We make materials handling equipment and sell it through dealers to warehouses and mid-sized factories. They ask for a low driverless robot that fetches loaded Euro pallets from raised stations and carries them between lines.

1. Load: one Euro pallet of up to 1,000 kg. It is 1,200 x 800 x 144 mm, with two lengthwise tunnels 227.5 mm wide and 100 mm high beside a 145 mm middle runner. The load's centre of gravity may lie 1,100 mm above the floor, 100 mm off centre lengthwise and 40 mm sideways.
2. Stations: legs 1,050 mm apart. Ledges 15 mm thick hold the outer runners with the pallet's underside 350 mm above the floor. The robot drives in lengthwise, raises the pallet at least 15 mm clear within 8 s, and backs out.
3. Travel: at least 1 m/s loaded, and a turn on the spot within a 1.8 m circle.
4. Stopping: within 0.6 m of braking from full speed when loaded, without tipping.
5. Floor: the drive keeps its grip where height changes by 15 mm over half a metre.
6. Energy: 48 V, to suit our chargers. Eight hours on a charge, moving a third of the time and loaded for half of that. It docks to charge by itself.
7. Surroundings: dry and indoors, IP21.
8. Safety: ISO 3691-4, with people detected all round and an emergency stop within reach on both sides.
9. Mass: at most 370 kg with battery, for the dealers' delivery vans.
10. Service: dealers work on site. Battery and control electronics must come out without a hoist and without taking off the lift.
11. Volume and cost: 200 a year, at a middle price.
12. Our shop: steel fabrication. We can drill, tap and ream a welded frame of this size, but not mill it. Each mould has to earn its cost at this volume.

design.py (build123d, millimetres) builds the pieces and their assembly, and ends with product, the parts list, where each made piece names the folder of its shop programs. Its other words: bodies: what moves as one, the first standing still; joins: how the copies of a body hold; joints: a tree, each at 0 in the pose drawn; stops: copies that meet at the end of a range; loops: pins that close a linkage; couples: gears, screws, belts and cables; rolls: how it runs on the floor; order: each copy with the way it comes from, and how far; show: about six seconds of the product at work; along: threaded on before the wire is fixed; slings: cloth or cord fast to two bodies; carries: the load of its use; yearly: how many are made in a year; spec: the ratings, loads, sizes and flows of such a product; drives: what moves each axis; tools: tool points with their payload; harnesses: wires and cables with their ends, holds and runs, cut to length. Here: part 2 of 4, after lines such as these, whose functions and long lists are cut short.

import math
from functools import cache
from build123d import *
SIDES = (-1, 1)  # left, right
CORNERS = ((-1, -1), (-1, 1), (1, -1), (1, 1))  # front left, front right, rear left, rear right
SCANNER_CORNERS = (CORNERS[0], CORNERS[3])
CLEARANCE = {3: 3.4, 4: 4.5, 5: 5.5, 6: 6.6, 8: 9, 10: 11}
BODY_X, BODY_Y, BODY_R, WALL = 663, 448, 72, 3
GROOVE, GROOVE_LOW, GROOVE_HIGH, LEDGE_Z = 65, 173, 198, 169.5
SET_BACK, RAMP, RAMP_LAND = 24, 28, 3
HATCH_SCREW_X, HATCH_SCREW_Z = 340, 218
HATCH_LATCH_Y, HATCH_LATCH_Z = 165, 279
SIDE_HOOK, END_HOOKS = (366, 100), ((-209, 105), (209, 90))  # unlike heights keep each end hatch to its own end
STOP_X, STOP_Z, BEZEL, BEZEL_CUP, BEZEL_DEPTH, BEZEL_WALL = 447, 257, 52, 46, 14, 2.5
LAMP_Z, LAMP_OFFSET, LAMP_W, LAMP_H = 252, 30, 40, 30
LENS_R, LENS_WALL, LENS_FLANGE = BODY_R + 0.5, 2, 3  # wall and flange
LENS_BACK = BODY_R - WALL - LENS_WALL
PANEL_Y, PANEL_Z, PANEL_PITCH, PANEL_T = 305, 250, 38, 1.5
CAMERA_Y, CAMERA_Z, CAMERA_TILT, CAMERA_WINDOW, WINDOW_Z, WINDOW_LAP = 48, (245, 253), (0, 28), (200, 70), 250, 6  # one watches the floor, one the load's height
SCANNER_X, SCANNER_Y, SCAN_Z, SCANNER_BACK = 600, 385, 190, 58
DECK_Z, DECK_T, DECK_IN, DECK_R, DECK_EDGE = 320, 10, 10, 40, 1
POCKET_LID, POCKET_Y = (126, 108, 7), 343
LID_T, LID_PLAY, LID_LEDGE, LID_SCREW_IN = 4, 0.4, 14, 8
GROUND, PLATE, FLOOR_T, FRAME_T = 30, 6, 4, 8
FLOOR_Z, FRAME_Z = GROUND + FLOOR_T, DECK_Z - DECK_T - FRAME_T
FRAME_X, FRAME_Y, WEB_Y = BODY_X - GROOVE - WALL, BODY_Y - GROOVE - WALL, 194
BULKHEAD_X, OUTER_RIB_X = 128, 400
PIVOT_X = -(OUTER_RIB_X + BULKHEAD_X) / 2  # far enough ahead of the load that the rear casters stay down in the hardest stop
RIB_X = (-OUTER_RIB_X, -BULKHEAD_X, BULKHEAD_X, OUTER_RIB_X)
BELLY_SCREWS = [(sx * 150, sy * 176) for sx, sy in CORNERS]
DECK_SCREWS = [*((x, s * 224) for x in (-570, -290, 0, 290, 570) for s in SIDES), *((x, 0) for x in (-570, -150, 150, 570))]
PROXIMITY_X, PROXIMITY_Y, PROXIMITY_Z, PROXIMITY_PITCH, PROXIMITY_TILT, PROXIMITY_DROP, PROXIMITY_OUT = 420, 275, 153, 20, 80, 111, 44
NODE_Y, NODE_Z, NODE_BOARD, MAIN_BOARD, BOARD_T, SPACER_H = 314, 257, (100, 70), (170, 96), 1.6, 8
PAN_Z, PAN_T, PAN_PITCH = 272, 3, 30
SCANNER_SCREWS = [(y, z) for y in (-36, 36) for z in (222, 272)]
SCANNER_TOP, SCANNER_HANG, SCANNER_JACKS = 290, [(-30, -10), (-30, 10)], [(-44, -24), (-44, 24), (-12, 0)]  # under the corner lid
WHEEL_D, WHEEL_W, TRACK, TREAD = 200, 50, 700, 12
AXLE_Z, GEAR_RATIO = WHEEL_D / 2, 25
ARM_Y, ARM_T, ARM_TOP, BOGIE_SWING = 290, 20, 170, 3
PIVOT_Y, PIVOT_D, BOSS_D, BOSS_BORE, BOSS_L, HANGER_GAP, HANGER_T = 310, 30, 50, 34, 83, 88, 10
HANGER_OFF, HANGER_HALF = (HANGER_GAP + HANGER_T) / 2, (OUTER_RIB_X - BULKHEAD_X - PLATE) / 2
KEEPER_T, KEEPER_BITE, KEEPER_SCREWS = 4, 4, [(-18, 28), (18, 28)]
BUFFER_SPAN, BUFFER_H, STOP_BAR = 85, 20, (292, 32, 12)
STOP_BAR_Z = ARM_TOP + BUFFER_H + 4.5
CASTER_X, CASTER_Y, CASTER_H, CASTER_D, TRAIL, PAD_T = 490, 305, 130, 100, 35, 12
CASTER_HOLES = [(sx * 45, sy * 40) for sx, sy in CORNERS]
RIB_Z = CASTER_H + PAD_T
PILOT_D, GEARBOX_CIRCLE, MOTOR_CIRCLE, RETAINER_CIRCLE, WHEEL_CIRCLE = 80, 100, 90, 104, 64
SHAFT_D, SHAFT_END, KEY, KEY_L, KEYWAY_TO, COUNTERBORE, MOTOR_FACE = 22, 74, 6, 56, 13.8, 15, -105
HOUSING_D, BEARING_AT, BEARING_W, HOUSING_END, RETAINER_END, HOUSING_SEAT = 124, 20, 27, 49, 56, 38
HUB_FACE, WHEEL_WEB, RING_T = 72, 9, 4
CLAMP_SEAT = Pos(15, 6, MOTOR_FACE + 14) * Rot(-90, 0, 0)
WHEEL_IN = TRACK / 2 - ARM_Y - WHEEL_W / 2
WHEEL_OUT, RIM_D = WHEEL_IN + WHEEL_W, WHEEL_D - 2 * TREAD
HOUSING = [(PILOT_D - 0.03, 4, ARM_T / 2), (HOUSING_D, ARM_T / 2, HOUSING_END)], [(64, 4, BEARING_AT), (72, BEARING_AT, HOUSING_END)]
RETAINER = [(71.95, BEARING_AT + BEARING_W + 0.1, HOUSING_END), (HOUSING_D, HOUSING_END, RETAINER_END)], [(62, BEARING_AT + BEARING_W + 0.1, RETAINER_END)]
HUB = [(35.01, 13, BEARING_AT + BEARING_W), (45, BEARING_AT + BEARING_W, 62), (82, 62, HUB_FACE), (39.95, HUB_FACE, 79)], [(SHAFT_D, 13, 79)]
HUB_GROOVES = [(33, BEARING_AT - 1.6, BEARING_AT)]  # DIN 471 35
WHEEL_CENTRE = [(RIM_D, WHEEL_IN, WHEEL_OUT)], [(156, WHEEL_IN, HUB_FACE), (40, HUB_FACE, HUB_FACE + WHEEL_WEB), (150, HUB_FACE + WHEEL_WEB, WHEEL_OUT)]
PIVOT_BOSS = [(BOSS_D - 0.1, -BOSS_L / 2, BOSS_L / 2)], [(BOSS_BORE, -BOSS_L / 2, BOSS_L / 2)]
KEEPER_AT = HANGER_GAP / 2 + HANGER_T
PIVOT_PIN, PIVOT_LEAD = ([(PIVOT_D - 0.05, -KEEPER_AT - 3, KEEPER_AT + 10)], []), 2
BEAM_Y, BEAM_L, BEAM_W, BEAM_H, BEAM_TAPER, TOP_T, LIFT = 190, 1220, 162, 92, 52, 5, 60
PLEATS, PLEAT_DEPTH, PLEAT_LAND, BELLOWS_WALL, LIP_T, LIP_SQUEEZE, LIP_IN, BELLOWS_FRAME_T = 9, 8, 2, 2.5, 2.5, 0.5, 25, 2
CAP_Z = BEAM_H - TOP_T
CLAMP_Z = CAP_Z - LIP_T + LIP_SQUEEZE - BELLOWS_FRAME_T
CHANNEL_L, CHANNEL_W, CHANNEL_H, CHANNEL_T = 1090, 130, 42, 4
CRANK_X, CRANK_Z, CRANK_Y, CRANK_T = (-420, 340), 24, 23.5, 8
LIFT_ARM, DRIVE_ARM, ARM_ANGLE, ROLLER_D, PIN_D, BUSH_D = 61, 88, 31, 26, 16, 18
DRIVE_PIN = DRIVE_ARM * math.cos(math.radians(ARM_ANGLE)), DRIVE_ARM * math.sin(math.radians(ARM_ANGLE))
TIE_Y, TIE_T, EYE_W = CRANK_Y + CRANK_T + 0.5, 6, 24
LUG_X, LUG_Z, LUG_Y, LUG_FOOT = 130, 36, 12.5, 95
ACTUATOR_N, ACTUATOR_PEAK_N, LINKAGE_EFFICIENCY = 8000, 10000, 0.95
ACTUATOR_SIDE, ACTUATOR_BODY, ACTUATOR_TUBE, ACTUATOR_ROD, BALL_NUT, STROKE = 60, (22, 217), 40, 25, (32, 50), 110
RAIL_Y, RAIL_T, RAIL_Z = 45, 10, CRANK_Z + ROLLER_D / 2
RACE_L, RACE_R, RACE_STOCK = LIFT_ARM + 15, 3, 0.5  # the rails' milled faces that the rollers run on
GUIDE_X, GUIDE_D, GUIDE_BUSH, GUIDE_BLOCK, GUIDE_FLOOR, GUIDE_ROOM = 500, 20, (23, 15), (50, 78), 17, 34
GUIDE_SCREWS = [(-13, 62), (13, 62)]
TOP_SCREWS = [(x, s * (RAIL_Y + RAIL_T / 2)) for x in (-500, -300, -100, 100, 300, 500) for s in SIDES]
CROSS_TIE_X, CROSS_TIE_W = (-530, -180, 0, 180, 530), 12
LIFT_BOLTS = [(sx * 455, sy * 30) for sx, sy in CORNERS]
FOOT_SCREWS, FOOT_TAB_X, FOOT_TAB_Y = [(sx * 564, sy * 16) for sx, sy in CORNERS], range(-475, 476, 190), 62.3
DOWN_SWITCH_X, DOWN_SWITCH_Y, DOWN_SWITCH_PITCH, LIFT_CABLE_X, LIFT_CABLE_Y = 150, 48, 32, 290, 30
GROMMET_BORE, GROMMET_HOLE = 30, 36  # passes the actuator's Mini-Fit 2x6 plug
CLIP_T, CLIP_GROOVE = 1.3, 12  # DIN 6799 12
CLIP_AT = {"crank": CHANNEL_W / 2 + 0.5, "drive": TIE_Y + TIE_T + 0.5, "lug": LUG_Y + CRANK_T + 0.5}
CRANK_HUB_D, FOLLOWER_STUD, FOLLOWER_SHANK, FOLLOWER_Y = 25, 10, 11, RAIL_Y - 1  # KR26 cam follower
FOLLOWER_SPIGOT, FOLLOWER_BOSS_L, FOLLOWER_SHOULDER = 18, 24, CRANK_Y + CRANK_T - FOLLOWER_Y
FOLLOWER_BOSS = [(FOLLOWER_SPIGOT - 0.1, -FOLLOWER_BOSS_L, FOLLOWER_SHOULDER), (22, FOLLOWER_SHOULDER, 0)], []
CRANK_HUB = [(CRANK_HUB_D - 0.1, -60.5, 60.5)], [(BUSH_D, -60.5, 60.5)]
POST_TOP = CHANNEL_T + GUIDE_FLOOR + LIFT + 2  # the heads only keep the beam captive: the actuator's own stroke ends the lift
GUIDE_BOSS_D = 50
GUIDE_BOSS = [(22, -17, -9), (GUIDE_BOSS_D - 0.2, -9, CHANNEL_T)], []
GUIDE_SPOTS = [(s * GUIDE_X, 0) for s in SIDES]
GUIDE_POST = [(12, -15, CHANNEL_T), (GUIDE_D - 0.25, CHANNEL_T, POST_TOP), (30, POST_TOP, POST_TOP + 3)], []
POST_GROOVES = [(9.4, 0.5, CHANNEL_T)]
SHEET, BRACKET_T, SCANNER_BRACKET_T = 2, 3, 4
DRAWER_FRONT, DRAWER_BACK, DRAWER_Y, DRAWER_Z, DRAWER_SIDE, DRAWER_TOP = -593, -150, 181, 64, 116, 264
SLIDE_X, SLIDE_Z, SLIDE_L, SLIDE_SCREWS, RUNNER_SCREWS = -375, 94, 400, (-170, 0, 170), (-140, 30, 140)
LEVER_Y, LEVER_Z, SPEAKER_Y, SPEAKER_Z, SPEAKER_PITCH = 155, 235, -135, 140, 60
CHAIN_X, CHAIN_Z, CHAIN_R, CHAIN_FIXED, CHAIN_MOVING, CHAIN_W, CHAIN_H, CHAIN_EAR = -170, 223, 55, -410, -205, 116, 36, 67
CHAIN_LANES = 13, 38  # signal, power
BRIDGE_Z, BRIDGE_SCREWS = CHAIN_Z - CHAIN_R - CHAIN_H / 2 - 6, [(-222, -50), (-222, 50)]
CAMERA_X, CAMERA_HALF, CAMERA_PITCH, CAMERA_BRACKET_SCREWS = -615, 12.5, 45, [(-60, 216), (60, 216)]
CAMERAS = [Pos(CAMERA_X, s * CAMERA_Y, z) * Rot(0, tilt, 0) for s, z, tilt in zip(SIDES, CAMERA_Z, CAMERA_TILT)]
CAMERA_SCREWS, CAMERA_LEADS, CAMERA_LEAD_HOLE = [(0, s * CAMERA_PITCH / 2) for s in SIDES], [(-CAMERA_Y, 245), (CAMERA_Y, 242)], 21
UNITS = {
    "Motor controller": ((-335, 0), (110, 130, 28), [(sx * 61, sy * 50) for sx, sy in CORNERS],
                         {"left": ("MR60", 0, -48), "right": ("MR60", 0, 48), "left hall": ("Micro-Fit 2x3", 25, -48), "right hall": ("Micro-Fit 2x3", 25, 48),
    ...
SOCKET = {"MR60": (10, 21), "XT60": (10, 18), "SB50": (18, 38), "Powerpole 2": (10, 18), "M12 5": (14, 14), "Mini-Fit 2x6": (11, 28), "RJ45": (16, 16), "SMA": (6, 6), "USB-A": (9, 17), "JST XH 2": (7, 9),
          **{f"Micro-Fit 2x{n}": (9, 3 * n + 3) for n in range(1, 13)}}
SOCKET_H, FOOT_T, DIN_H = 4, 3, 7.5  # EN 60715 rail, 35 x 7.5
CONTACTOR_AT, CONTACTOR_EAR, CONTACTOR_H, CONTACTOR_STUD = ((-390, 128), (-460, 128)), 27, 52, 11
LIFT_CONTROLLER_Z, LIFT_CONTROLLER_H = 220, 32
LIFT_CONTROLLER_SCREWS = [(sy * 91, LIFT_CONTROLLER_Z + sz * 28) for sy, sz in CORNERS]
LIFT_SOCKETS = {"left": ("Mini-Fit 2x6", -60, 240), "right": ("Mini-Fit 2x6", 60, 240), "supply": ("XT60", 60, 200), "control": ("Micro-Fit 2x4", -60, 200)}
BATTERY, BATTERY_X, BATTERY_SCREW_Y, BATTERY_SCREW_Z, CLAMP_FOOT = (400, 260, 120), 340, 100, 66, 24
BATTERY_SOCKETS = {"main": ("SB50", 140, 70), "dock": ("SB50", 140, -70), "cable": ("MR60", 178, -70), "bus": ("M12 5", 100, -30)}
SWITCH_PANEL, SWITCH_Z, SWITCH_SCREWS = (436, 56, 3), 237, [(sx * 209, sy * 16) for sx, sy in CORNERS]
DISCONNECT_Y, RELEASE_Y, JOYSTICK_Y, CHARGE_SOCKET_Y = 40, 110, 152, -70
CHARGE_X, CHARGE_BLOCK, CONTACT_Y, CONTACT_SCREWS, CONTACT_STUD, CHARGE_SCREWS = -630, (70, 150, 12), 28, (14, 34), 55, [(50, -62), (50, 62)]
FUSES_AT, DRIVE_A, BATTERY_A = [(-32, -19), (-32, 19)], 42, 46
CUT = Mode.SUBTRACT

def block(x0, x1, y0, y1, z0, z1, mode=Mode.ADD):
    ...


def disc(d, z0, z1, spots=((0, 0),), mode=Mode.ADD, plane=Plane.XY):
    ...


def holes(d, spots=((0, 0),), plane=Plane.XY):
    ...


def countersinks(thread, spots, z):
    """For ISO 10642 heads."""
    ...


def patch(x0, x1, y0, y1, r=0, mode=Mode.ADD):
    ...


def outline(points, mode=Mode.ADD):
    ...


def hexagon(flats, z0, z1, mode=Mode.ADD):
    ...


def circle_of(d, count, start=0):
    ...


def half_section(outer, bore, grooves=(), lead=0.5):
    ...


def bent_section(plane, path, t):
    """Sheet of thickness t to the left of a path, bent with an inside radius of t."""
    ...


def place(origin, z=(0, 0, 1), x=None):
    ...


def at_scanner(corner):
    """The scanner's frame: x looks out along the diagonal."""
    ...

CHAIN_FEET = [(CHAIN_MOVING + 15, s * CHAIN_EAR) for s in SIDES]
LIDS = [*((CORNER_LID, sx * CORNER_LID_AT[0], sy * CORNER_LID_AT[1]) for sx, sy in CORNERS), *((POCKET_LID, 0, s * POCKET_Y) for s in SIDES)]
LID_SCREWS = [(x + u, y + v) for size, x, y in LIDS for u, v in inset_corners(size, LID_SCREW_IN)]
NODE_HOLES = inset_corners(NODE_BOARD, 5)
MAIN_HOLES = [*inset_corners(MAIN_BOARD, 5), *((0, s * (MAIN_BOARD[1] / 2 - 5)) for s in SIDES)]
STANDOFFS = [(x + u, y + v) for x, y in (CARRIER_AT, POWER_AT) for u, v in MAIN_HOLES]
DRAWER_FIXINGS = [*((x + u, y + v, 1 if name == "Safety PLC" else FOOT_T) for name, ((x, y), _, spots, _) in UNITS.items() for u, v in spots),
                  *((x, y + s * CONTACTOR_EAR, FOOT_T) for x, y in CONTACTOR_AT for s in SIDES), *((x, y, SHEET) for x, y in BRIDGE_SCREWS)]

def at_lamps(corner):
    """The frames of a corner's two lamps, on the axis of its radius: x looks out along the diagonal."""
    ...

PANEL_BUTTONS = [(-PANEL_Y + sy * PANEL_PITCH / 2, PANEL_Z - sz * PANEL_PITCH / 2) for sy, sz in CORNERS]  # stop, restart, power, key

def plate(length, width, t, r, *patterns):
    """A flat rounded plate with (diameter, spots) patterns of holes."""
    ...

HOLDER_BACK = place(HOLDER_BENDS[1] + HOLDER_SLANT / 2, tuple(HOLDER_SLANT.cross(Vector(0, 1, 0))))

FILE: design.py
# ---------------------------------------------------------------- drawer
def make_drawer():
    floor, relief = DRAWER_Z - SHEET, DRAWER_FRONT + 2 * SHEET + 2
    with BuildPart() as p:
        sides = [(-DRAWER_Y, DRAWER_SIDE), (-DRAWER_Y, floor), (DRAWER_Y, floor), (DRAWER_Y, DRAWER_SIDE)]
        extrude(bent_section(Plane.YZ.offset(relief), sides, SHEET), DRAWER_BACK - relief)
        extrude(bent_section(Plane.XZ, [(DRAWER_FRONT, DRAWER_TOP), (DRAWER_FRONT, floor), (relief, floor)], SHEET), DRAWER_Y - 2 * SHEET - 2, both=True)
        holes(5.4, [(x, y) for x, y, _ in DRAWER_FIXINGS])  # M4 clinch nuts
        holes(4.2, STANDOFFS)  # M3 clinch standoffs
        holes(CLEARANCE[4], [(SLIDE_X + x, SLIDE_Z) for x in RUNNER_SCREWS], Plane.XZ)
        holes(16.3, [(s * LEVER_Y, LEVER_Z) for s in SIDES], Plane.YZ)
        holes(CAMERA_LEAD_HOLE, CAMERA_LEADS, Plane.YZ)
        holes(5.4, CAMERA_BRACKET_SCREWS, Plane.YZ)
        holes(CLEARANCE[4], [(SPEAKER_Y + s * SPEAKER_PITCH / 2, SPEAKER_Z) for s in SIDES], Plane.YZ)
        holes(9, [(SPEAKER_Y + u, SPEAKER_Z + v) for u, v in [(0, 0), *circle_of(26, 6)]], Plane.YZ)
        with BuildSketch(Plane.YZ), Locations((0, 120)), GridLocations(18, 0, 9, 1):  # air for the computer
            SlotOverall(60, 8, rotation=90)
        extrude(amount=DRAWER_FRONT, mode=CUT)
    return p.part


def make_chain_bridge():
    with BuildPart() as p:
        path = [(BRIDGE_SCREWS[0][0] - 10, DRAWER_Z), (CHAIN_X, DRAWER_Z), (CHAIN_X, BRIDGE_Z), (CHAIN_MOVING, BRIDGE_Z)]
        extrude(bent_section(Plane.XZ, path, SHEET), CHAIN_EAR + 8, both=True)
        disc(CLEARANCE[4], DRAWER_Z, DRAWER_Z + SHEET, BRIDGE_SCREWS, CUT)
        disc(5.4, BRIDGE_Z - SHEET, BRIDGE_Z, CHAIN_FEET, CUT)
    return p.part


def make_camera_bracket():
    """Each camera has a tab of its own, folded to its tilt."""
    foot, half, gap = 208, 95, 2
    with BuildPart() as p:
        block(DRAWER_FRONT - SHEET, DRAWER_FRONT, -half, half, foot, foot + 14)
        for s, at, tilt in zip(SIDES, CAMERAS, CAMERA_TILT):
            tip = (at * Pos(-10, 0, -CAMERA_HALF)).position
            path = [(DRAWER_FRONT, foot), (DRAWER_FRONT, tip.Z - (DRAWER_FRONT - tip.X) * math.tan(math.radians(tilt))), (tip.X, tip.Z)]
            extrude(bent_section(Plane.XZ.offset(-s * gap), path, SHEET), half - gap, dir=(0, s, 0))
            disc(CLEARANCE[3], -CAMERA_HALF - SHEET - 1, 0, CAMERA_SCREWS, CUT, Plane(at))
        holes(CLEARANCE[4], CAMERA_BRACKET_SCREWS, Plane.YZ)
    return p.part


def make_power_board():
    return plate(*MAIN_BOARD, BOARD_T, 3, (3.2, MAIN_HOLES), (2.4, FUSES_AT))


def make_carrier_board():
    return plate(*MAIN_BOARD, BOARD_T, 3, (3.2, MAIN_HOLES))


def make_corner_board():
    return plate(*NODE_BOARD, BOARD_T, 3, (3.2, NODE_HOLES))


# ---------------------------------------------------------------- bogie and drive wheel
def make_bogie_arm():
    """About the drive axle: the swan neck reaches forward over the caster."""
    top, seat = ARM_TOP - AXLE_Z, RIB_Z - AXLE_Z
    with BuildPart() as p:
        with BuildSketch() as s:
            outline([(0, top), (-365, top), (-395, top + 16), (-430, top + 16), (-CASTER_X - 52, seat + 18), (-CASTER_X - 52, seat),
                     (-CASTER_X + 80, seat), (-350, -15), (PIVOT_X - 36, -50), (-90, -50), (0, -top)])
            fillet([v for v in s.vertices() if -CASTER_X < v.X < -1], 40)
            Circle(top)
        extrude(amount=ARM_T / 2, both=True)
        holes(PILOT_D)
        holes(BOSS_D, [(PIVOT_X, 0)])
        holes(CLEARANCE[8], circle_of(GEARBOX_CIRCLE, 4, 45))
        disc(6, -top, 16 - top, [(PIVOT_X + s * BUFFER_SPAN, 0) for s in SIDES], CUT, Plane.XZ)
    return p.part


def turned(outer, bore, grooves=()):
    with BuildPart() as p:
        revolve(half_section(outer, bore, grooves), Axis.Z)
    return p.part


def make_pivot_boss():
    return turned(*PIVOT_BOSS)


def make_caster_pad():
    return plate(124, 114, PAD_T, 10, (CLEARANCE[10], CASTER_HOLES))


def make_pivot_pin():
    with BuildPart() as p:
        revolve(half_section(*PIVOT_PIN, lead=PIVOT_LEAD), Axis.Z)
        block(-PIVOT_D, PIVOT_D, PIVOT_D / 2 - KEEPER_BITE, PIVOT_D, KEEPER_AT - 0.2, KEEPER_AT + KEEPER_T + 0.2, CUT)
    return p.part


def make_keeper_plate():
    with BuildPart() as p:
        with BuildSketch():
            patch(-30, 30, PIVOT_D / 2 - KEEPER_BITE + 0.2, 40, 3)
        extrude(amount=KEEPER_T)
        holes(CLEARANCE[6], KEEPER_SCREWS)
    return p.part


def make_bearing_housing():
    with BuildPart() as p:
        revolve(half_section(*HOUSING), Axis.Z)
        holes(CLEARANCE[8], circle_of(GEARBOX_CIRCLE, 4, 45))
        disc(COUNTERBORE, HOUSING_SEAT, HOUSING_END, circle_of(GEARBOX_CIRCLE, 4, 45), CUT)
        disc(5, HOUSING_END - 12, HOUSING_END, circle_of(RETAINER_CIRCLE, 4), CUT)
    return p.part


def make_bearing_retainer():
    with BuildPart() as p:
        revolve(half_section(*RETAINER), Axis.Z)
        holes(COUNTERBORE, circle_of(GEARBOX_CIRCLE, 4, 45))
        holes(CLEARANCE[5], circle_of(RETAINER_CIRCLE, 4))
    return p.part


def make_wheel_hub():
    with BuildPart() as p:
        revolve(half_section(*HUB, HUB_GROOVES), Axis.Z)
        block(0, KEYWAY_TO, -KEY / 2, KEY / 2, 0, 100, CUT)  # DIN 6885 keyway
        holes(8, circle_of(WHEEL_CIRCLE, 6))
    return p.part


def make_wheel_centre():
    with BuildPart() as p:
        revolve(half_section(*WHEEL_CENTRE), Axis.Z)
        holes(CLEARANCE[8], circle_of(WHEEL_CIRCLE, 6))
    return p.part


def make_tyre():
    with BuildPart() as p:
        disc(WHEEL_D, WHEEL_IN + 1, WHEEL_OUT - 1)
        fillet(p.edges().filter_by(GeomType.CIRCLE), 4)
        holes(RIM_D)
    return p.part


def make_wheel_ring():
    with BuildPart() as p:
        disc(88, 0, RING_T)
        holes(42)
        holes(CLEARANCE[8], circle_of(WHEEL_CIRCLE, 6))
    return p.part


# ---------------------------------------------------------------- lift
def beam_outline(inset):
    x, y, cut = BEAM_L / 2 - inset, BEAM_W / 2 - inset, BEAM_TAPER - inset * (2 - math.sqrt(2))
    return [(x, y - cut), (x - cut, y), (cut - x, y), (-x, y - cut), (-x, cut - y), (cut - x, -y), (x - cut, -y), (x, cut - y)]


def make_beam_top():
    with BuildPart() as p:
        with BuildSketch() as s:
            outline(beam_outline(0))
            fillet(s.vertices(), 12)
        extrude(amount=TOP_T)
        countersinks(5, TOP_SCREWS, TOP_T)
    return p.part


def pleated(wall):
    """The bellows' outer body, or with a wall the room inside it, which runs out at both ends."""
    pitch = (CAP_Z - LIP_T - BELLOWS_FRAME_T - 1) / PLEATS
    crest, root, rows = 1 + wall, 1 + PLEAT_DEPTH + wall, []
    for k in range(PLEATS):
        middle = BELLOWS_FRAME_T + 1 + (k + 0.5) * pitch
        rows += [(root, middle - PLEAT_LAND / 2), (root, middle + PLEAT_LAND / 2), (crest, middle + pitch / 2)]
    rows = [(root, -20), *rows[1:]] if wall else [(crest, BELLOWS_FRAME_T), (crest, BELLOWS_FRAME_T + 1), *rows, (crest, CAP_Z)]
    with BuildPart() as p:
        add(Solid.make_loft([Wire.make_polygon([(x, y, z) for x, y in beam_outline(inset)]) for inset, z in rows], ruled=True))
        if wall:
            with BuildSketch():
                outline(beam_outline(LIP_IN))
            extrude(amount=CAP_Z + 20)
    return p.part


def make_bellows():
    with BuildPart() as p:
        add(pleated(0))
        add(pleated(BELLOWS_WALL), mode=CUT)
    return p.part


def make_bellows_foot():
    """Its tabs are welded to the channel's bends, and hold its long sides down against the bellows' pull."""
    with BuildPart() as p:
        with BuildSketch():
            outline(beam_outline(1))
            RectangleRounded(CHANNEL_L + 8, CHANNEL_W + 8, 4, mode=CUT)
            for x in FOOT_TAB_X:
                for s in SIDES:
                    patch(x - 15, x + 15, s * FOOT_TAB_Y, s * (CHANNEL_W / 2 + 5))
        extrude(amount=BELLOWS_FRAME_T)
        holes(CLEARANCE[6], FOOT_SCREWS)
    return p.part


def make_bellows_clamp():
    """Holds the bellows' lip up against the beam's top."""
    with BuildPart() as p:
        with BuildSketch():
            outline(beam_outline(13))
            outline(beam_outline(BEAM_W / 2 - RAIL_Y - RAIL_T - 0.4), CUT)
            with Locations(*[(x, 0) for x in CROSS_TIE_X]):
                Rectangle(CROSS_TIE_W, BEAM_W - 2 * LIP_IN)
        extrude(amount=BELLOWS_FRAME_T)
    return p.part


def make_beam_channel():
    half = CHANNEL_W / 2
    with BuildPart() as p:
        extrude(bent_section(Plane.YZ, [(-half, CHANNEL_H), (-half, 0), (half, 0), (half, CHANNEL_H)], CHANNEL_T), CHANNEL_L / 2, both=True)
        holes(PIN_D, [(x, CRANK_Z) for x in CRANK_X], Plane.XZ)
        with BuildSketch(Plane.XZ):  # the lug pin's way in
            patch(LUG_X - 10, LUG_X + 10, LUG_Z - 10, 2 * CHANNEL_H, 8)
        extrude(amount=half, both=True, mode=CUT)
        holes(CLEARANCE[8], LIFT_BOLTS)
        holes(GUIDE_BOSS_D + 0.2, GUIDE_SPOTS)
        holes(GROMMET_HOLE, [(LIFT_CABLE_X, s * LIFT_CABLE_Y) for s in SIDES])
        holes(3, [(DOWN_SWITCH_X + k * DOWN_SWITCH_PITCH / 2, s * DOWN_SWITCH_Y) for s, k in CORNERS])
    return p.part


def make_actuator_lug():
    with BuildPart() as p:
        with BuildSketch() as s:
            outline([(-16, CHANNEL_T - LUG_Z), (LUG_FOOT, CHANNEL_T - LUG_Z), (LUG_FOOT, CHANNEL_T + 8 - LUG_Z), (12, 17), (-16, 17)])
            fillet(s.vertices().group_by(Axis.Y)[-1], 12)
        extrude(amount=CRANK_T / 2, both=True)
        holes(PIN_D)
    return p.part


def make_crank_plate():
    with BuildPart() as p:
        with BuildSketch():
            outline([(0, 0), (LIFT_ARM, 0), DRIVE_PIN])
            offset(amount=13)
            Circle(19)
            with Locations((LIFT_ARM, 0)):
                Circle(17)
        extrude(amount=CRANK_T / 2, both=True)
        holes(CRANK_HUB_D + 0.2)
        holes(FOLLOWER_SPIGOT + 0.1, [(LIFT_ARM, 0)])
        holes(PIN_D, [DRIVE_PIN])
    return p.part


def make_crank_hub():
    return turned(*CRANK_HUB)


def clipped_pin(kind):
    """Steps and grooves of a pin with an E-clip at each end."""
    at = CLIP_AT[kind]
    return [(PIN_D - 0.04, -at - 3, at + 3)], [], [(CLIP_GROOVE, -at - CLIP_T - 0.05, -at), (CLIP_GROOVE, at, at + CLIP_T + 0.05)]


def make_crank_shaft():
    return turned(*clipped_pin("crank"))


def make_drive_pin():
    return turned(*clipped_pin("drive"))


def make_lug_pin():
    return turned(*clipped_pin("lug"))


def make_follower_boss():
    with BuildPart() as p:
        revolve(half_section(*FOLLOWER_BOSS), Axis.Z)
        holes(FOLLOWER_STUD)
    return p.part


def make_tie_bar():
    eyes = [(x, 0) for x in CRANK_X]
    with BuildPart() as p:
        with BuildSketch():
            patch(*CRANK_X, -9, 9)
            with Locations(*eyes):
                Circle(13.5)
        extrude(amount=TIE_T / 2, both=True)
        holes(BUSH_D, eyes)
    return p.part


def make_beam_rail():
    with BuildPart() as p:
        with BuildSketch():
            patch(-CHANNEL_L / 2, CHANNEL_L / 2, RAIL_Z, CAP_Z, 2)
            for x in CRANK_X:  # a hook under each roller draws the beam down
                patch(x + 15, x + LIFT_ARM + 28, CHANNEL_T + 1, RAIL_Z + 5, 2)
                patch(x, x + RACE_L, RAIL_Z - ROLLER_D - 0.6, RAIL_Z, RACE_R, CUT)
            for x in CROSS_TIE_X:
                patch(x - CROSS_TIE_W / 2 - 0.4, x + CROSS_TIE_W / 2 + 0.4, CLAMP_Z, CAP_Z, mode=CUT)
            with Locations(*[(GUIDE_X + x, z) for x, z in GUIDE_SCREWS]):  # the rear block finds its post before it is tightened
                SlotOverall(CLEARANCE[8] + 3, CLEARANCE[8], mode=CUT)
        extrude(amount=RAIL_T / 2, both=True)
        holes(CLEARANCE[8], [(x - GUIDE_X, z) for x, z in GUIDE_SCREWS])
        disc(5, -CAP_Z, 10 - CAP_Z, [(x, 0) for x, _ in TOP_SCREWS[::2]], CUT, Plane.XZ)
    return p.part


def beam_rail_blank():
    with BuildPart() as p:
        add(make_beam_rail())
        for x in CRANK_X:
            block(x, x + RACE_L, RAIL_Z - RACE_STOCK, RAIL_Z, -RAIL_T / 2, RAIL_T / 2)
    return p.part


def make_guide_block():
    length, height = GUIDE_BLOCK
    with BuildPart() as p:
        block(-length / 2, length / 2, -RAIL_Y, RAIL_Y, 0, height)
        holes(GUIDE_BUSH[0])
        disc(GUIDE_ROOM, GUIDE_FLOOR, height, mode=CUT)
        for s in SIDES:
            disc(8, s * RAIL_Y, s * (RAIL_Y - 18), [(x, z - CHANNEL_T) for x, z in GUIDE_SCREWS], CUT, Plane.XZ)
    return p.part


def make_guide_boss():
    with BuildPart() as p:
        revolve(half_section(*GUIDE_BOSS), Axis.Z)
        holes(12)
    return p.part


def make_guide_post():
    with BuildPart() as p:
        revolve(half_section(*GUIDE_POST, POST_GROOVES), Axis.Z)
        disc(4, POST_TOP - 2, POST_TOP + 3, circle_of(11, 2), CUT)  # for a pin spanner
    return p.part


# ---------------------------------------------------------------- standard parts
@cache
def screw(standard, d, length):
    key = {3: 2, 4: 2.5, 5: 3, 6: 4, 8: 5, 10: 6}[d]
    with BuildPart() as p:
        with BuildSketch(Plane.XZ):
            if standard == "ISO4762":
                r, top, key = {3: 5.5, 4: 7, 5: 8.5, 6: 10, 8: 13, 10: 16}[d] / 2, d, {3: 2.5, 4: 3, 5: 4, 6: 5, 8: 6, 10: 8}[d]
                head = [(d / 2, 0), (r, 0), (r, 0.9 * d), (0.9 * r, top)]
            elif standard == "ISO7380":
                r, top = {3: 5.7, 4: 7.6, 5: 9.5, 6: 10.5, 8: 14}[d] / 2, 0.55 * d
                head = [(d / 2, 0), (r, 0), (r, 0.15 * top), (0.9 * r, 0.4 * top), (0.48 * r, top)]
            else:
                top, head = 0, [(d / 2, -0.62 * d), (1.12 * d, 0)]
            outline([(0, -length), (d / 2 - 0.4, -length), (d / 2, 0.4 - length), *head, (0, top)])
        revolve(axis=Axis.Z)
        hexagon(key, top - 0.4 * d, top, CUT)
    return p.part


def make_set_screw():
    with BuildPart() as p:
        disc(5, -12, 0)
        chamfer(p.edges().sort_by(Axis.Z)[0], 0.6)
        hexagon(2.5, -3, 0, CUT)
    return p.part


def nut(d, flats, height):
    with BuildPart() as p:
        hexagon(flats, 0, height)
        holes(d)
    return p.part


def stack(bore, *steps):
    """A round bought part from (diameter, from, to) steps."""
    with BuildPart() as p:
        for step in steps:
            disc(*step)
        if bore:
            holes(bore)
    return p.part


def make_e_clip():
    with BuildPart() as p:
        with BuildSketch():
            Circle(11.5)
            Circle(CLIP_GROOVE / 2, mode=CUT)
            outline([(-5.2, 0), (5.2, 0), (5.2, -4), (8, -12), (-8, -12), (-5.2, -4)], CUT)
        extrude(amount=CLIP_T)
    return p.part


def make_circlip():
    with BuildPart() as p:
        disc(41, BEARING_AT - 1.5, BEARING_AT)
        holes(HUB_GROOVES[0][0])
        block(0, 30, -2, 2, 0, 30, CUT)
    return p.part


def make_board_spacer():
    with BuildPart() as p:
        hexagon(5.5, 0, SPACER_H)
        disc(3, -5, 0)
        disc(3, 2, SPACER_H, mode=CUT)
    return p.part


# ---------------------------------------------------------------- bought units of the running gear and lift
def square_flange(side, z0, z1, r=8):
    with BuildSketch(Plane.XY.offset(z0)) as s:
        RectangleRounded(side, side, r)
    extrude(s.sketch, z1 - z0)


def make_gearbox_case():
    face = -ARM_T / 2
    with BuildPart() as p:
        square_flange(92, face - 16, face)
        square_flange(80, MOTOR_FACE, MOTOR_FACE + 22)
        disc(86, MOTOR_FACE + 22, face - 16)
        disc(PILOT_D - 0.02, face, face + 4)
        disc(66, MOTOR_FACE, face - 20, mode=CUT)
        disc(70, MOTOR_FACE, MOTOR_FACE + 4, mode=CUT)
        holes(35)
        disc(10, 0, 50, mode=CUT, plane=Plane(CLAMP_SEAT))
        disc(8, face - 16, face, circle_of(GEARBOX_CIRCLE, 4, 45), CUT)
        disc(6, MOTOR_FACE, MOTOR_FACE + 14, circle_of(MOTOR_CIRCLE, 4, 45), CUT)
    return p.part


def make_gearbox_output():
    with BuildPart() as p:
        disc(62, -58, -30.5)  # planet carrier
        disc(34.95, -30.5, -4)
        disc(SHAFT_D, -4, SHAFT_END)
        with BuildSketch(Plane.YZ), Locations((0, SHAFT_END - 2 - KEY_L / 2)):
            SlotOverall(KEY_L, KEY, rotation=90)
        extrude(amount=SHAFT_D / 2 + 2.5)
    return p.part


def make_gearbox_input():
    with BuildPart() as p:
        disc(44, MOTOR_FACE + 6, MOTOR_FACE + 38)  # clamping hub
        disc(14, MOTOR_FACE + 38, -58.5)  # sun
        disc(19, MOTOR_FACE, MOTOR_FACE + 36, mode=CUT)
        block(0, 30, -0.75, 0.75, MOTOR_FACE, MOTOR_FACE + 36, CUT)
        for step in ((9.5, 0, 20), (CLEARANCE[5], -6, 0), (5, -25, -6)):
            disc(*step, mode=CUT, plane=Plane(CLAMP_SEAT))
    return p.part


MOTOR_SOCKETS = {"power": (23, -135, 52), "hall": (12, -180, 50), "brake": (8, -225, 48), "encoder": (12, -257, 42)}  # thread, along the axle, mouth's height


def motor_socket(name):
    d, z, top = MOTOR_SOCKETS[name]
    disc(d, -top, 16 - top, [(0, z)], plane=Plane.XZ)


def make_motor_stator():
    with BuildPart() as p:
        square_flange(80, MOTOR_FACE - 10, MOTOR_FACE)
        disc(78, MOTOR_FACE - 100, MOTOR_FACE - 10)
        disc(69.98, MOTOR_FACE, MOTOR_FACE + 3)
        motor_socket("power")
        motor_socket("hall")
        disc(43, MOTOR_FACE - 88, MOTOR_FACE - 16, mode=CUT)
        holes(20)
        holes(CLEARANCE[6], circle_of(MOTOR_CIRCLE, 4, 45))
    return p.part


def make_motor_rotor():
    return stack(0, (19, MOTOR_FACE + 3, MOTOR_FACE + 35), (19.95, MOTOR_FACE - 99, MOTOR_FACE + 3), (42, MOTOR_FACE - 87.5, MOTOR_FACE - 16.5), (11.95, MOTOR_FACE - 158, MOTOR_FACE - 99))


def make_motor_brake():
    with BuildPart() as p:
        disc(78, MOTOR_FACE - 140, MOTOR_FACE - 100)
        motor_socket("brake")
        holes(12.5)
    return p.part


def make_motor_encoder():
    with BuildPart() as p:
        disc(58, MOTOR_FACE - 164, MOTOR_FACE - 140)
        motor_socket("encoder")
        disc(12.5, MOTOR_FACE - 160, MOTOR_FACE - 140, mode=CUT)
    return p.part


def make_caster_plate():
    with BuildPart() as p:
        with BuildSketch(Plane.XY.offset(CASTER_H)):
            RectangleRounded(120, 108, 12)
        extrude(amount=-8)
        disc(84, CASTER_H - 16, CASTER_H - 8)  # upper race
        disc(24, CASTER_H - 22.1, CASTER_H - 16)  # kingpin
        disc(34, CASTER_H - 25, CASTER_H - 22.1)
        holes(CLEARANCE[10], CASTER_HOLES)
    return p.part


def make_caster_fork():
    crown, axle = CASTER_H - 27, CASTER_D / 2
    with BuildPart() as p:
        with BuildSketch(Plane.XZ):
            outline([(-36, crown), (40, crown), (TRAIL + 19, axle), (TRAIL - 14, axle - 13)])
            with Locations((TRAIL, axle)):
                Circle(20)
        extrude(amount=10, both=True)
        disc(88, crown, CASTER_H - 16)  # lower race
        disc(24.1, CASTER_H - 22, CASTER_H, mode=CUT)
        disc(35, CASTER_H - 25.5, CASTER_H - 22, mode=CUT)
        holes(20.1, [(TRAIL, axle)], Plane.XZ)
    return p.part


def make_caster_wheels():
    with BuildPart() as p:
        disc(CASTER_D, 10.3, 45)
        fillet(p.edges().filter_by(GeomType.CIRCLE), 4)
        disc(74, 40, 45, mode=CUT)
        disc(20, 0, 44)
        mirror(about=Plane.XY)
    return p.part


def actuator_line(lift):
    """Length and slope of the actuator at that lift."""
    turn = math.radians(ARM_ANGLE) + math.asin(lift / LIFT_ARM)
    run, rise = LUG_X - CRANK_X[0] - DRIVE_ARM * math.cos(turn), CRANK_Z + DRIVE_ARM * math.sin(turn) - LUG_Z
    return math.hypot(run, rise), math.degrees(math.atan2(rise, run))


ACTUATOR_L, ACTUATOR_SLOPE = actuator_line(0)
ACTUATOR_STROKE = actuator_line(LIFT)[0] - ACTUATOR_L
NUT_STOP = ACTUATOR_BODY[1] + 5 + BALL_NUT[1] + STROKE  # the ball nut meets it at full lift, so no overrun loads the linkage
# Force on the beam over force in the rod, at the bottom of the lift, where it is least
LEVERAGE = LINKAGE_EFFICIENCY * DRIVE_ARM * math.sin(math.radians(ARM_ANGLE + ACTUATOR_SLOPE)) / LIFT_ARM


def make_actuator_case():
    """Along z from its rear eye."""
    with BuildPart() as p:
        disc(30, -EYE_W / 2, EYE_W / 2, plane=Plane.XZ)
        block(-15, 15, -EYE_W / 2, EYE_W / 2, 0, ACTUATOR_BODY[0])
        square_flange(ACTUATOR_SIDE, *ACTUATOR_BODY)  # brake, motor, planetary gear and thrust bearing
        disc(ACTUATOR_TUBE, ACTUATOR_BODY[1], NUT_STOP + 8)
        disc(34, NUT_STOP + 8, NUT_STOP + 48)  # rod guide
        disc(BALL_NUT[0] + 0.2, NUT_STOP - STROKE - BALL_NUT[1], NUT_STOP, mode=CUT)
        disc(ACTUATOR_ROD, NUT_STOP, ACTUATOR_L, mode=CUT)
        holes(PIN_D, plane=Plane.XZ)
    return p.part


def make_actuator_rod():
    front = NUT_STOP - ACTUATOR_STROKE
    with BuildPart() as p:
        disc(BALL_NUT[0], front - BALL_NUT[1], front)
        disc(ACTUATOR_ROD - 0.05, front, ACTUATOR_L - 4)
        disc(28, 0.5 - CRANK_Y, CRANK_Y - 0.5, [(0, ACTUATOR_L)], plane=Plane.XZ)  # cross-tube eye
        holes(PIN_D, [(0, ACTUATOR_L)], Plane.XZ)
    return p.part


def make_follower_roller():
    with BuildPart() as p:
        disc(ROLLER_D, 0.6, 12.6)
        holes(13.05)
        disc(19, 10.5, 12.6, mode=CUT)
    return p.part


def make_down_switch():
    with BuildPart() as p:
        block(-21, 21, -7, 7, 0, 4.5)
        block(-10, 10, -7, 7, 0, RAIL_Z - CHANNEL_T - 2)
        holes(CLEARANCE[3], [(s * DOWN_SWITCH_PITCH / 2, 0) for s in SIDES])
    return p.part


# ---------------------------------------------------------------- bought electrics
def make_safety_scanner():
    """It hangs head down, with its hood in the groove."""
    with BuildPart() as p:
        with BuildSketch(Plane.XZ):
            outline([(0, SCAN_Z - 38), (36, SCAN_Z - 38), (36, SCAN_Z - 22), (48, SCAN_Z + 12), (50, SCAN_Z + 12), (50, SCANNER_TOP), (0, SCANNER_TOP)])
        revolve(axis=Axis.Z)
        block(-SCANNER_BACK, 0, -48, 48, 208, SCANNER_TOP)
        disc(12, -SCANNER_BACK - 10, -SCANNER_BACK, [(-11, 234), (11, 234)], plane=Plane.YZ)
        disc(5, -SCANNER_BACK, 10 - SCANNER_BACK, SCANNER_SCREWS, CUT, Plane.YZ)
    return p.part


def make_depth_camera():
    with BuildPart() as p:
        with BuildSketch(Plane.YZ):
            RectangleRounded(90, 2 * CAMERA_HALF, 10)
        extrude(amount=CAMERA_HALF, both=True)
        disc(9, -CAMERA_HALF, 1 - CAMERA_HALF, [(y, 0) for y in (-32, -15, 18, 32)], CUT, Plane.YZ)
        disc(3, -CAMERA_HALF, 6 - CAMERA_HALF, CAMERA_SCREWS, CUT)
    return p.part


def led_strip(length, socket):
    with BuildPart() as p:
        block(-5, 5, 5 - length / 2, length / 2 - 5, 0, 2.5)
        disc(6, -5, 0, [(0, socket)])
    return p.part


def make_signal_lamp():
    with BuildPart() as p:
        Cylinder(LENS_R - LENS_WALL, 16, rotation=(0, 0, 180))
        Cylinder(LENS_BACK - 3, 16, rotation=(0, 0, 180), mode=CUT)
        block(0, BODY_R, LAMP_OFFSET - 15, LAMP_OFFSET + 15, -8, 8, Mode.INTERSECT)
    return p.part


def make_stop_button():
    with BuildPart() as p:
        disc(30, 12, 21)
        fillet(p.edges().sort_by(Axis.Z)[-1], 4)
        disc(18, 4, 12)
        disc(28, 0, 4)
        disc(22, -14, 0)
        disc(20, -36, -14)
    return p.part


def panel_button(grip=0):
    with BuildPart() as p:
        disc(28, 0, 3)
        disc(21, 3, 5 if grip else 8)
        if grip:
            block(-grip / 2, grip / 2, -10, 10, 5, 10)
        disc(22, -14, 0)
        disc(20, -26, -14)
    return p.part


def make_disconnect_switch():
    """Its body goes behind the panel, and the nut over the knob."""
    with BuildPart() as p:
        square_flange(50, -40, 0)
        disc(22, 0, 12)
        block(-4, 4, -9, 9, 12, 32)
        disc(6, -52, -40, [(-14, 0), (14, 0)])
    return p.part


def make_panel_socket():
    with BuildPart() as p:
        square_flange(20, -20, 0, 3)
        disc(16, 0, 12)
        disc(11, 3, 12, mode=CUT)
    return p.part


def make_aerial():
    with BuildPart() as p:
        block(-9, 45, -14, 14, 0, 5)
        disc(6, -10, 0)
    return p.part


def top_sockets(sockets, height):
    for plug, x, y in sockets.values():
        across, along = SOCKET[plug]
        block(x - across / 2, x + across / 2, y - along / 2, y + along / 2, height, height + SOCKET_H)


def cased_unit(name, fins=0):
    _, (length, width, height), spots, sockets = UNITS[name]
    with BuildPart() as p:
        with BuildSketch():
            RectangleRounded(length, width, 4)
        extrude(amount=height)
        if name == "Safety PLC":
            block(-length, length, -width, width, 0, 1.2, CUT)
            for s in SIDES:  # it hooks under the rail's lips, between the rail's two screws
                block(-length, length, s * 12.3, s * 15, 0, DIN_H, CUT)
                block(-length, length, s * 12.3, s * 17.6, DIN_H - 1.1, DIN_H, CUT)
        else:
            with BuildSketch(), Locations(*spots):
                RectangleRounded(16, 16, 3)
            extrude(amount=FOOT_T)
            holes(CLEARANCE[4], spots)
        for k in range(fins):
            y = (k - (fins - 1) / 2) * 12
            block(-length / 2, 8 - length / 2, y - 3.5, y + 3.5, 6, height, CUT)
        top_sockets(sockets, height)
    return p.part


def make_din_rail():
    with BuildPart() as p:
        block(-66, 66, -13.5, 13.5, 0, DIN_H)
        block(-66, 66, -17.5, 17.5, DIN_H - 1, DIN_H)
        block(-66, 66, -12.5, 12.5, 1, DIN_H, CUT)
        holes(CLEARANCE[4], UNITS["Safety PLC"][2])
    return p.part


def make_contactor():
    with BuildPart() as p:
        with BuildSketch():
            SlotOverall(2 * CONTACTOR_EAR + 14, 16, rotation=90)
        extrude(amount=FOOT_T)
        disc(42, 0, CONTACTOR_H)
        disc(5, CONTACTOR_H, CONTACTOR_H + 10, [(0, s * CONTACTOR_STUD) for s in SIDES])
        holes(CLEARANCE[4], [(0, s * CONTACTOR_EAR) for s in SIDES])
    return p.part


def make_loudspeaker():
    with BuildPart() as p:
        with BuildSketch():
            SlotOverall(SPEAKER_PITCH + 12, 14)
            Circle(25)
        extrude(amount=6)
        with BuildSketch(Plane.XZ):
            outline([(0, 6), (23, 6), (14, 16), (14, 26), (0, 26)])
        revolve(axis=Axis.Z)
        disc(42, 0, 3, mode=CUT)
        holes(4, [(s * SPEAKER_PITCH / 2, 0) for s in SIDES])
    return p.part


def make_slide_rail():
    with BuildPart() as p:
        block(-SLIDE_L / 2, SLIDE_L / 2, -22, 22, 0, 11)
        block(-SLIDE_L / 2, SLIDE_L / 2, -19, 19, 2, 9.5, CUT)
        block(-SLIDE_L / 2, SLIDE_L / 2, -14, 14, 2, 11, CUT)
        holes(CLEARANCE[4], [(x, 0) for x in SLIDE_SCREWS])
    return p.part


def make_slide_runner():
    with BuildPart() as p:
        block(-SLIDE_L / 2, SLIDE_L / 2, -19, 19, 6, 9.5)
        block(-SLIDE_L / 2, SLIDE_L / 2, -12, 12, 6, WEB_Y - DRAWER_Y)
        holes(4, [(x, 0) for x in RUNNER_SCREWS])
    return p.part


def make_drawer_lever():
    with BuildPart() as p:
        disc(24, 0, 4)
        block(-5, 5, -20, 10, 4, 18)
        disc(16, -12, 0)
        block(-4, 4, -4, 4, -15, -12)
    return p.part


def make_drawer_cam():
    behind = FRAME_X - PLATE + DRAWER_FRONT
    with BuildPart() as p:
        block(-9, 37, -9, 9, -15, -12)
        block(24, 37, -9, 9, -12, behind)
        block(-4, 4, -4, 4, -15, -12, CUT)
    return p.part


def make_cable_chain():
    """About the middle of its bow: links with cross bars, and at each end a bracket with a comb for ties."""
    ends = ((1, CHAIN_FIXED - CHAIN_X), (-1, CHAIN_MOVING - CHAIN_X))
    links = [*(Pos(x, CHAIN_R) for x in range(ends[0][1] + 15, 0, 30)), *(Rot(0, 0, -a) * Pos(0, CHAIN_R) for a in range(15, 180, 30)), Pos(-17, -CHAIN_R)]
    with BuildPart() as p:
        with BuildSketch(Plane.XZ), Locations(*links):
            RectangleRounded(40, CHAIN_H, 12)
        extrude(amount=CHAIN_W / 2, both=True)
        block(-400, 400, 6 - CHAIN_W / 2, CHAIN_W / 2 - 6, -200, 200, CUT)
        with BuildSketch(Plane.XZ), Locations(*links), GridLocations(0, CHAIN_H - 4, 1, 2):
            Rectangle(10, 3)
        extrude(amount=CHAIN_W / 2 - 3, both=True)
        for s, x in ends:
            face = s * (CHAIN_R + CHAIN_H / 2)
            block(x, x + 30, -CHAIN_EAR - 8, CHAIN_EAR + 8, face, face + s * 6)
            for y in (k * lane for lane in CHAIN_LANES for k in SIDES):
                block(x - 14, x + 2, y - 4, y + 4, face - s * 7, face + s * 2)
            disc(5 if s > 0 else CLEARANCE[4], face, face + s * 6, [(x + 15, k * CHAIN_EAR) for k in SIDES], CUT)
    return p.part

def make_edge_clip():
    with BuildPart() as p:
        block(-5, 5, -6, 6, -10, 2)
        block(-14, 14, -4, 4, 0, 2)
        block(-PLATE / 2, PLATE / 2, -6, 6, -10, 0, CUT)
    return p.part


def make_tie_mount():
    with BuildPart() as p:
        block(-6, 6, -4, 4, 0, 5)
        block(-3, 3, -4, 4, 0, 3.8, CUT)
        block(-9.5, 9.5, -9.5, 9.5, 0, 1.5)
    return p.part


def make_battery():
    length, width, height = BATTERY
    with BuildPart() as p:
        with BuildSketch():
            RectangleRounded(length, width, 8)
        extrude(amount=height)
        block(length / 2, length / 2 + 30, -60, 60, 80, 94)  # handle
        block(length / 2, length / 2 + 22, -50, 50, 80, 94, CUT)
        top_sockets(BATTERY_SOCKETS, height)
        disc(4, length / 2 - 12, length / 2, [(s * BATTERY_SCREW_Y, BATTERY_SCREW_Z - FLOOR_Z) for s in SIDES], CUT, Plane.YZ)
    return p.part


def make_lift_controller():
    with BuildPart() as p:
        block(-100, 100, LIFT_CONTROLLER_Z - 40, LIFT_CONTROLLER_Z + 40, 0, FOOT_T)
        block(-82, 82, LIFT_CONTROLLER_Z - 40, LIFT_CONTROLLER_Z + 40, 0, LIFT_CONTROLLER_H)
        for plug, y, z in LIFT_SOCKETS.values():
            across, along = SOCKET[plug]
            block(y - along / 2, y + along / 2, z - across / 2, z + across / 2, LIFT_CONTROLLER_H, LIFT_CONTROLLER_H + SOCKET_H)
        holes(CLEARANCE[5], LIFT_CONTROLLER_SCREWS)
    return p.part


RECEPTACLE_L = GROOVE - SET_BACK


def make_receptacle():
    with BuildPart() as p:
        hexagon(14, 0, RECEPTACLE_L)
        disc(6, -PLATE, 0)
        disc(8, RECEPTACLE_L - 16, RECEPTACLE_L, mode=CUT)
    return p.part


def make_quarter_turn_screw():
    with BuildPart() as p:
        disc(14, 0, 3)
        chamfer(p.edges().sort_by(Axis.Z)[-1], 1)
        disc(8, -WALL - 14, 0)
        block(-7, 7, -0.8, 0.8, 1.5, 3, CUT)
    return p.part


# ---------------------------------------------------------------- where the copies stand (left before right, front before rear)
UPRIGHT, FLIP = Rot(90, 0, 0), Rot(180, 0, 0)
ENDS, FLANKS = [Rot(0, 0, 180), Rot(0, 0, 0)], [Rot(0, 0, 90 * s) for s in SIDES]
AXLES = [place((0, s * ARM_Y, AXLE_Z), (0, s, 0), (-s, 0, 0)) for s in SIDES]
PIVOTS = [place((PIVOT_X, s * PIVOT_Y, AXLE_Z), (0, s, 0), (-s, 0, 0)) for s in SIDES]
CASTERS = [Pos(sx * CASTER_X, sy * CASTER_Y) for sx, sy in CORNERS]
BEAMS = [Pos(0, s * BEAM_Y, DECK_Z) for s in SIDES]
SCANNERS = [at_scanner(c) for c in SCANNER_CORNERS]
LAMPS = [at for c in CORNERS for at in at_lamps(c)]
STOPS = [place((sx * STOP_X, sy * BODY_Y, STOP_Z), (0, sy, 0)) for sx, sy in CORNERS]
NODES = [place((sx * (OUTER_RIB_X + PLATE / 2 + SPACER_H), sy * NODE_Y, NODE_Z), (sx, 0, 0), (0, sy, 0)) for sx, sy in CORNERS]
HOLDERS = [at for sx, sy in CORNERS for at in (Pos(sx * PROXIMITY_X, sy * FRAME_Y, PROXIMITY_Z) * Rot(0, 0, 90 * sy), Pos(sx * FRAME_X, sy * PROXIMITY_Y, PROXIMITY_Z) * Rot(0, 0, 90 - 90 * sx))]
SLIDES = [place((SLIDE_X, s * WEB_Y, SLIDE_Z), (0, -s, 0)) for s in SIDES]
LEVERS = [place((DRAWER_FRONT, s * LEVER_Y, LEVER_Z), (-1, 0, 0), (0, s, 0)) for s in SIDES]
BUTTONS = [place((BODY_X + PANEL_T, y, z), (1, 0, 0)) for y, z in PANEL_BUTTONS]
SWITCHES = place((FRAME_X, 0, SWITCH_Z), (1, 0, 0))
SOCKETS = [*(Pos(k * PAN_PITCH, s * POCKET_Y, PAN_Z) for s in SIDES for k in (-1, 0, 1)), SWITCHES * Pos(JOYSTICK_Y, 0)]
REAR_FACE = place((0, 0, 0), (1, 0, 0))


def on(frames, spots=((0, 0),), z=0, turn=Location()):
    return [frame * Pos(x, y, z) * turn for frame in frames for x, y in spots]


def each_side(frames, y):
    """A pair across the robot, each with its z pointing outward."""
    return [frame * place((0, s * y, 0), (0, s, 0), (-s, 0, 0)) for frame in frames for s in SIDES]


def each_end(frames, z):
    return [frame * turn * Pos(0, 0, z) for frame in frames for turn in (FLIP, Location())]


def on_ledge(turns, face, set_back, out):
    slope = math.degrees(math.atan2(GROOVE_LOW - LEDGE_Z, GROOVE - 4 - set_back))
    return [turn * Pos(face - GROOVE, 0, GROOVE_LOW) * Rot(0, slope, 0) * Pos(out, 0, 0) for turn in turns]


HERE = [Location()]
CRANKS = on(BEAMS, [(x, 0) for x in CRANK_X], CRANK_Z)
DRIVE_PINS = on(CRANKS, [(DRIVE_PIN[0], 0)], DRIVE_PIN[1])
LUGS = on(BEAMS, [(LUG_X, 0)], LUG_Z)
ACTUATORS = on(LUGS, turn=Rot(0, ACTUATOR_SLOPE - 90, 0))
FOLLOWERS = each_side(on(CRANKS, [(LIFT_ARM, 0)]), FOLLOWER_Y)
GUIDES = on(BEAMS, GUIDE_SPOTS)
DOWN_SWITCHES = on(BEAMS, [(DOWN_SWITCH_X, s * DOWN_SWITCH_Y) for s in SIDES], CHANNEL_T)
SIDE_POSTS = on([t * REAR_FACE for t in FLANKS], [(s * HATCH_SCREW_X, HATCH_SCREW_Z) for s in SIDES], FRAME_Y)
END_POSTS = on([t * REAR_FACE for t in ENDS], [(s * HATCH_LATCH_Y, HATCH_LATCH_Z) for s in SIDES], FRAME_X)
CONTACTS = [Pos(CHARGE_X, s * CONTACT_Y, FLOOR_Z + CHARGE_BLOCK[2]) for s in SIDES]
# Tie mounts as name: (the copy that it sticks to, its frame with x along the cable)
TIE_MOUNTS = {
    **{f"rail {k}": (f"Side rail-{k + 1}", place((sx * 455, sy * (FRAME_Y - PLATE), 205), (0, -sy, 0), (0, 0, 1))) for k, (sx, sy) in enumerate(CORNERS)},
    **{f"web {k} {x}": (f"Web-{k % 2 + 1}", place((sx * x, sy * (WEB_Y + PLATE), 180), (0, sy, 0))) for k, (sx, sy) in enumerate(CORNERS) for x in (470, 540)},
    **{f"drawer {x}": ("Drawer-1", place((x, DRAWER_Y - SHEET, 106), (0, -1, 0))) for x in (-290, -390, -490)},
    **{f"beam {k}": (f"Beam channel-{k + 1}", BEAMS[k] * Pos(232, -(LIFT_CABLE_Y + 4) * s, CHANNEL_T)) for k, s in enumerate(SIDES)},
    **{f"holder {k}": (f"Proximity holder-{k + 1}", at * HOLDER_BACK) for k, at in enumerate(HOLDERS)},
    **{f"strip {k}": (f"Side rail-{3 * k + 1}", place((s * SIDE_HOOK[0], s * FRAME_Y, 148), (0, s, 0))) for k, s in enumerate(SIDES)},
    **{f"down plug {k}": ("Top frame-1", place((195, s * 152, FRAME_Z), (0, 0, -1))) for k, s in enumerate(SIDES)},
    "panel": ("Top frame-1", place((555, -275, FRAME_Z), (0, 0, -1), (0, -1, 0))),
}

AT = {
    "Web": [Pos(0, s * (WEB_Y + PLATE / 2)) * UPRIGHT for s in SIDES],
    "Bulkhead": [Pos(s * BULKHEAD_X, 0) * REAR_FACE for s in SIDES],
    "End plate": [Pos(x, 0) * REAR_FACE for x in (-FRAME_X, FRAME_X - PLATE)],
    "Floor": on(ENDS, z=GROUND),
    "Rib": [place((x, 0, 0), (s, 0, 0), (0, s, 0)) for s in SIDES for x in RIB_X],
    "Side rail": [place((0, sy * (FRAME_Y - PLATE / 2), 0), (0, -sx, 0), (sx, 0, 0)) for sx, sy in CORNERS],
    "Hanger": [at * Pos(0, 0, k * HANGER_OFF) * Rot(0, 90 + 90 * k, 0) for at in PIVOTS for k in SIDES],
    "Stop bar": [Pos(PIVOT_X, s * ARM_Y, STOP_BAR_Z) for s in SIDES],
    "Caster shelf": [at * Pos(0, 0, CASTER_H + PAD_T / 2) * turn for at, turn in zip(CASTERS[2:], (FLIP, Location()))],
    "Top frame": on(HERE, z=FRAME_Z),
    "Socket pan": [Pos(0, s * POCKET_Y, PAN_Z) for s in SIDES],
    "Battery guide": [Pos(0, 0, FLOOR_Z + PLATE / 2) * turn for turn in (FLIP, Location())],
    "Belly plate": on(HERE, z=GROUND - SHEET),
    "Belly screw": on(HERE, BELLY_SCREWS, GROUND - SHEET, FLIP),
    "Deck": on(HERE, z=DECK_Z - DECK_T),
    "Deck screw": on(HERE, DECK_SCREWS, DECK_Z),
    "Corner lid": [Pos(x, y, DECK_Z - LID_T) for _, x, y in LIDS[:4]],
    "Pocket lid": [Pos(x, y, DECK_Z - LID_T) for _, x, y in LIDS[4:]],
    "Lid screw": on(HERE, LID_SCREWS, DECK_Z),

    "Bogie arm": [Pos(0, s * ARM_Y, AXLE_Z) * UPRIGHT for s in SIDES],
    "Pivot boss": PIVOTS,
    "Caster pad": on(CASTERS[:2], z=CASTER_H),
    "Pivot bush": each_end(PIVOTS, BOSS_L / 2),
    "Pivot pin": PIVOTS,
    "Keeper plate": on(PIVOTS, z=KEEPER_AT),
    "Keeper screw": on(PIVOTS, KEEPER_SCREWS, KEEPER_AT + KEEPER_T),
    "Bogie buffer": [Pos(PIVOT_X + k * BUFFER_SPAN, s * ARM_Y, ARM_TOP) for s, k in CORNERS],
    **dict.fromkeys(("Gearbox case", "Gearbox output", "Gearbox input", "Motor stator", "Motor rotor", "Motor brake", "Motor encoder", "Bearing housing", "Bearing retainer",
                     "Hub bearing outer ring", "Hub bearing inner ring", "Hub seal", "Hub circlip", "Wheel hub", "Wheel centre", "Tyre"), AXLES),
    "Clamp screw": on(AXLES, turn=CLAMP_SEAT),
    "Motor screw": on(AXLES, circle_of(MOTOR_CIRCLE, 4, 45), MOTOR_FACE - 10, FLIP),
    "Gearbox screw": on(AXLES, circle_of(GEARBOX_CIRCLE, 4, 45), HOUSING_SEAT),
    "Retainer screw": on(AXLES, circle_of(RETAINER_CIRCLE, 4), RETAINER_END),
    "Wheel ring": on(AXLES, z=HUB_FACE + WHEEL_WEB),
    "Wheel screw": on(AXLES, circle_of(WHEEL_CIRCLE, 6), HUB_FACE + WHEEL_WEB + RING_T),
    "Caster plate": CASTERS,
    "Caster fork": CASTERS,
    "Caster wheels": on(CASTERS, [(TRAIL, 0)], CASTER_D / 2, UPRIGHT),
    "Caster screw": on(CASTERS, CASTER_HOLES, RIB_Z),
    "Caster nut": on(CASTERS, CASTER_HOLES, CASTER_H - 8, FLIP),
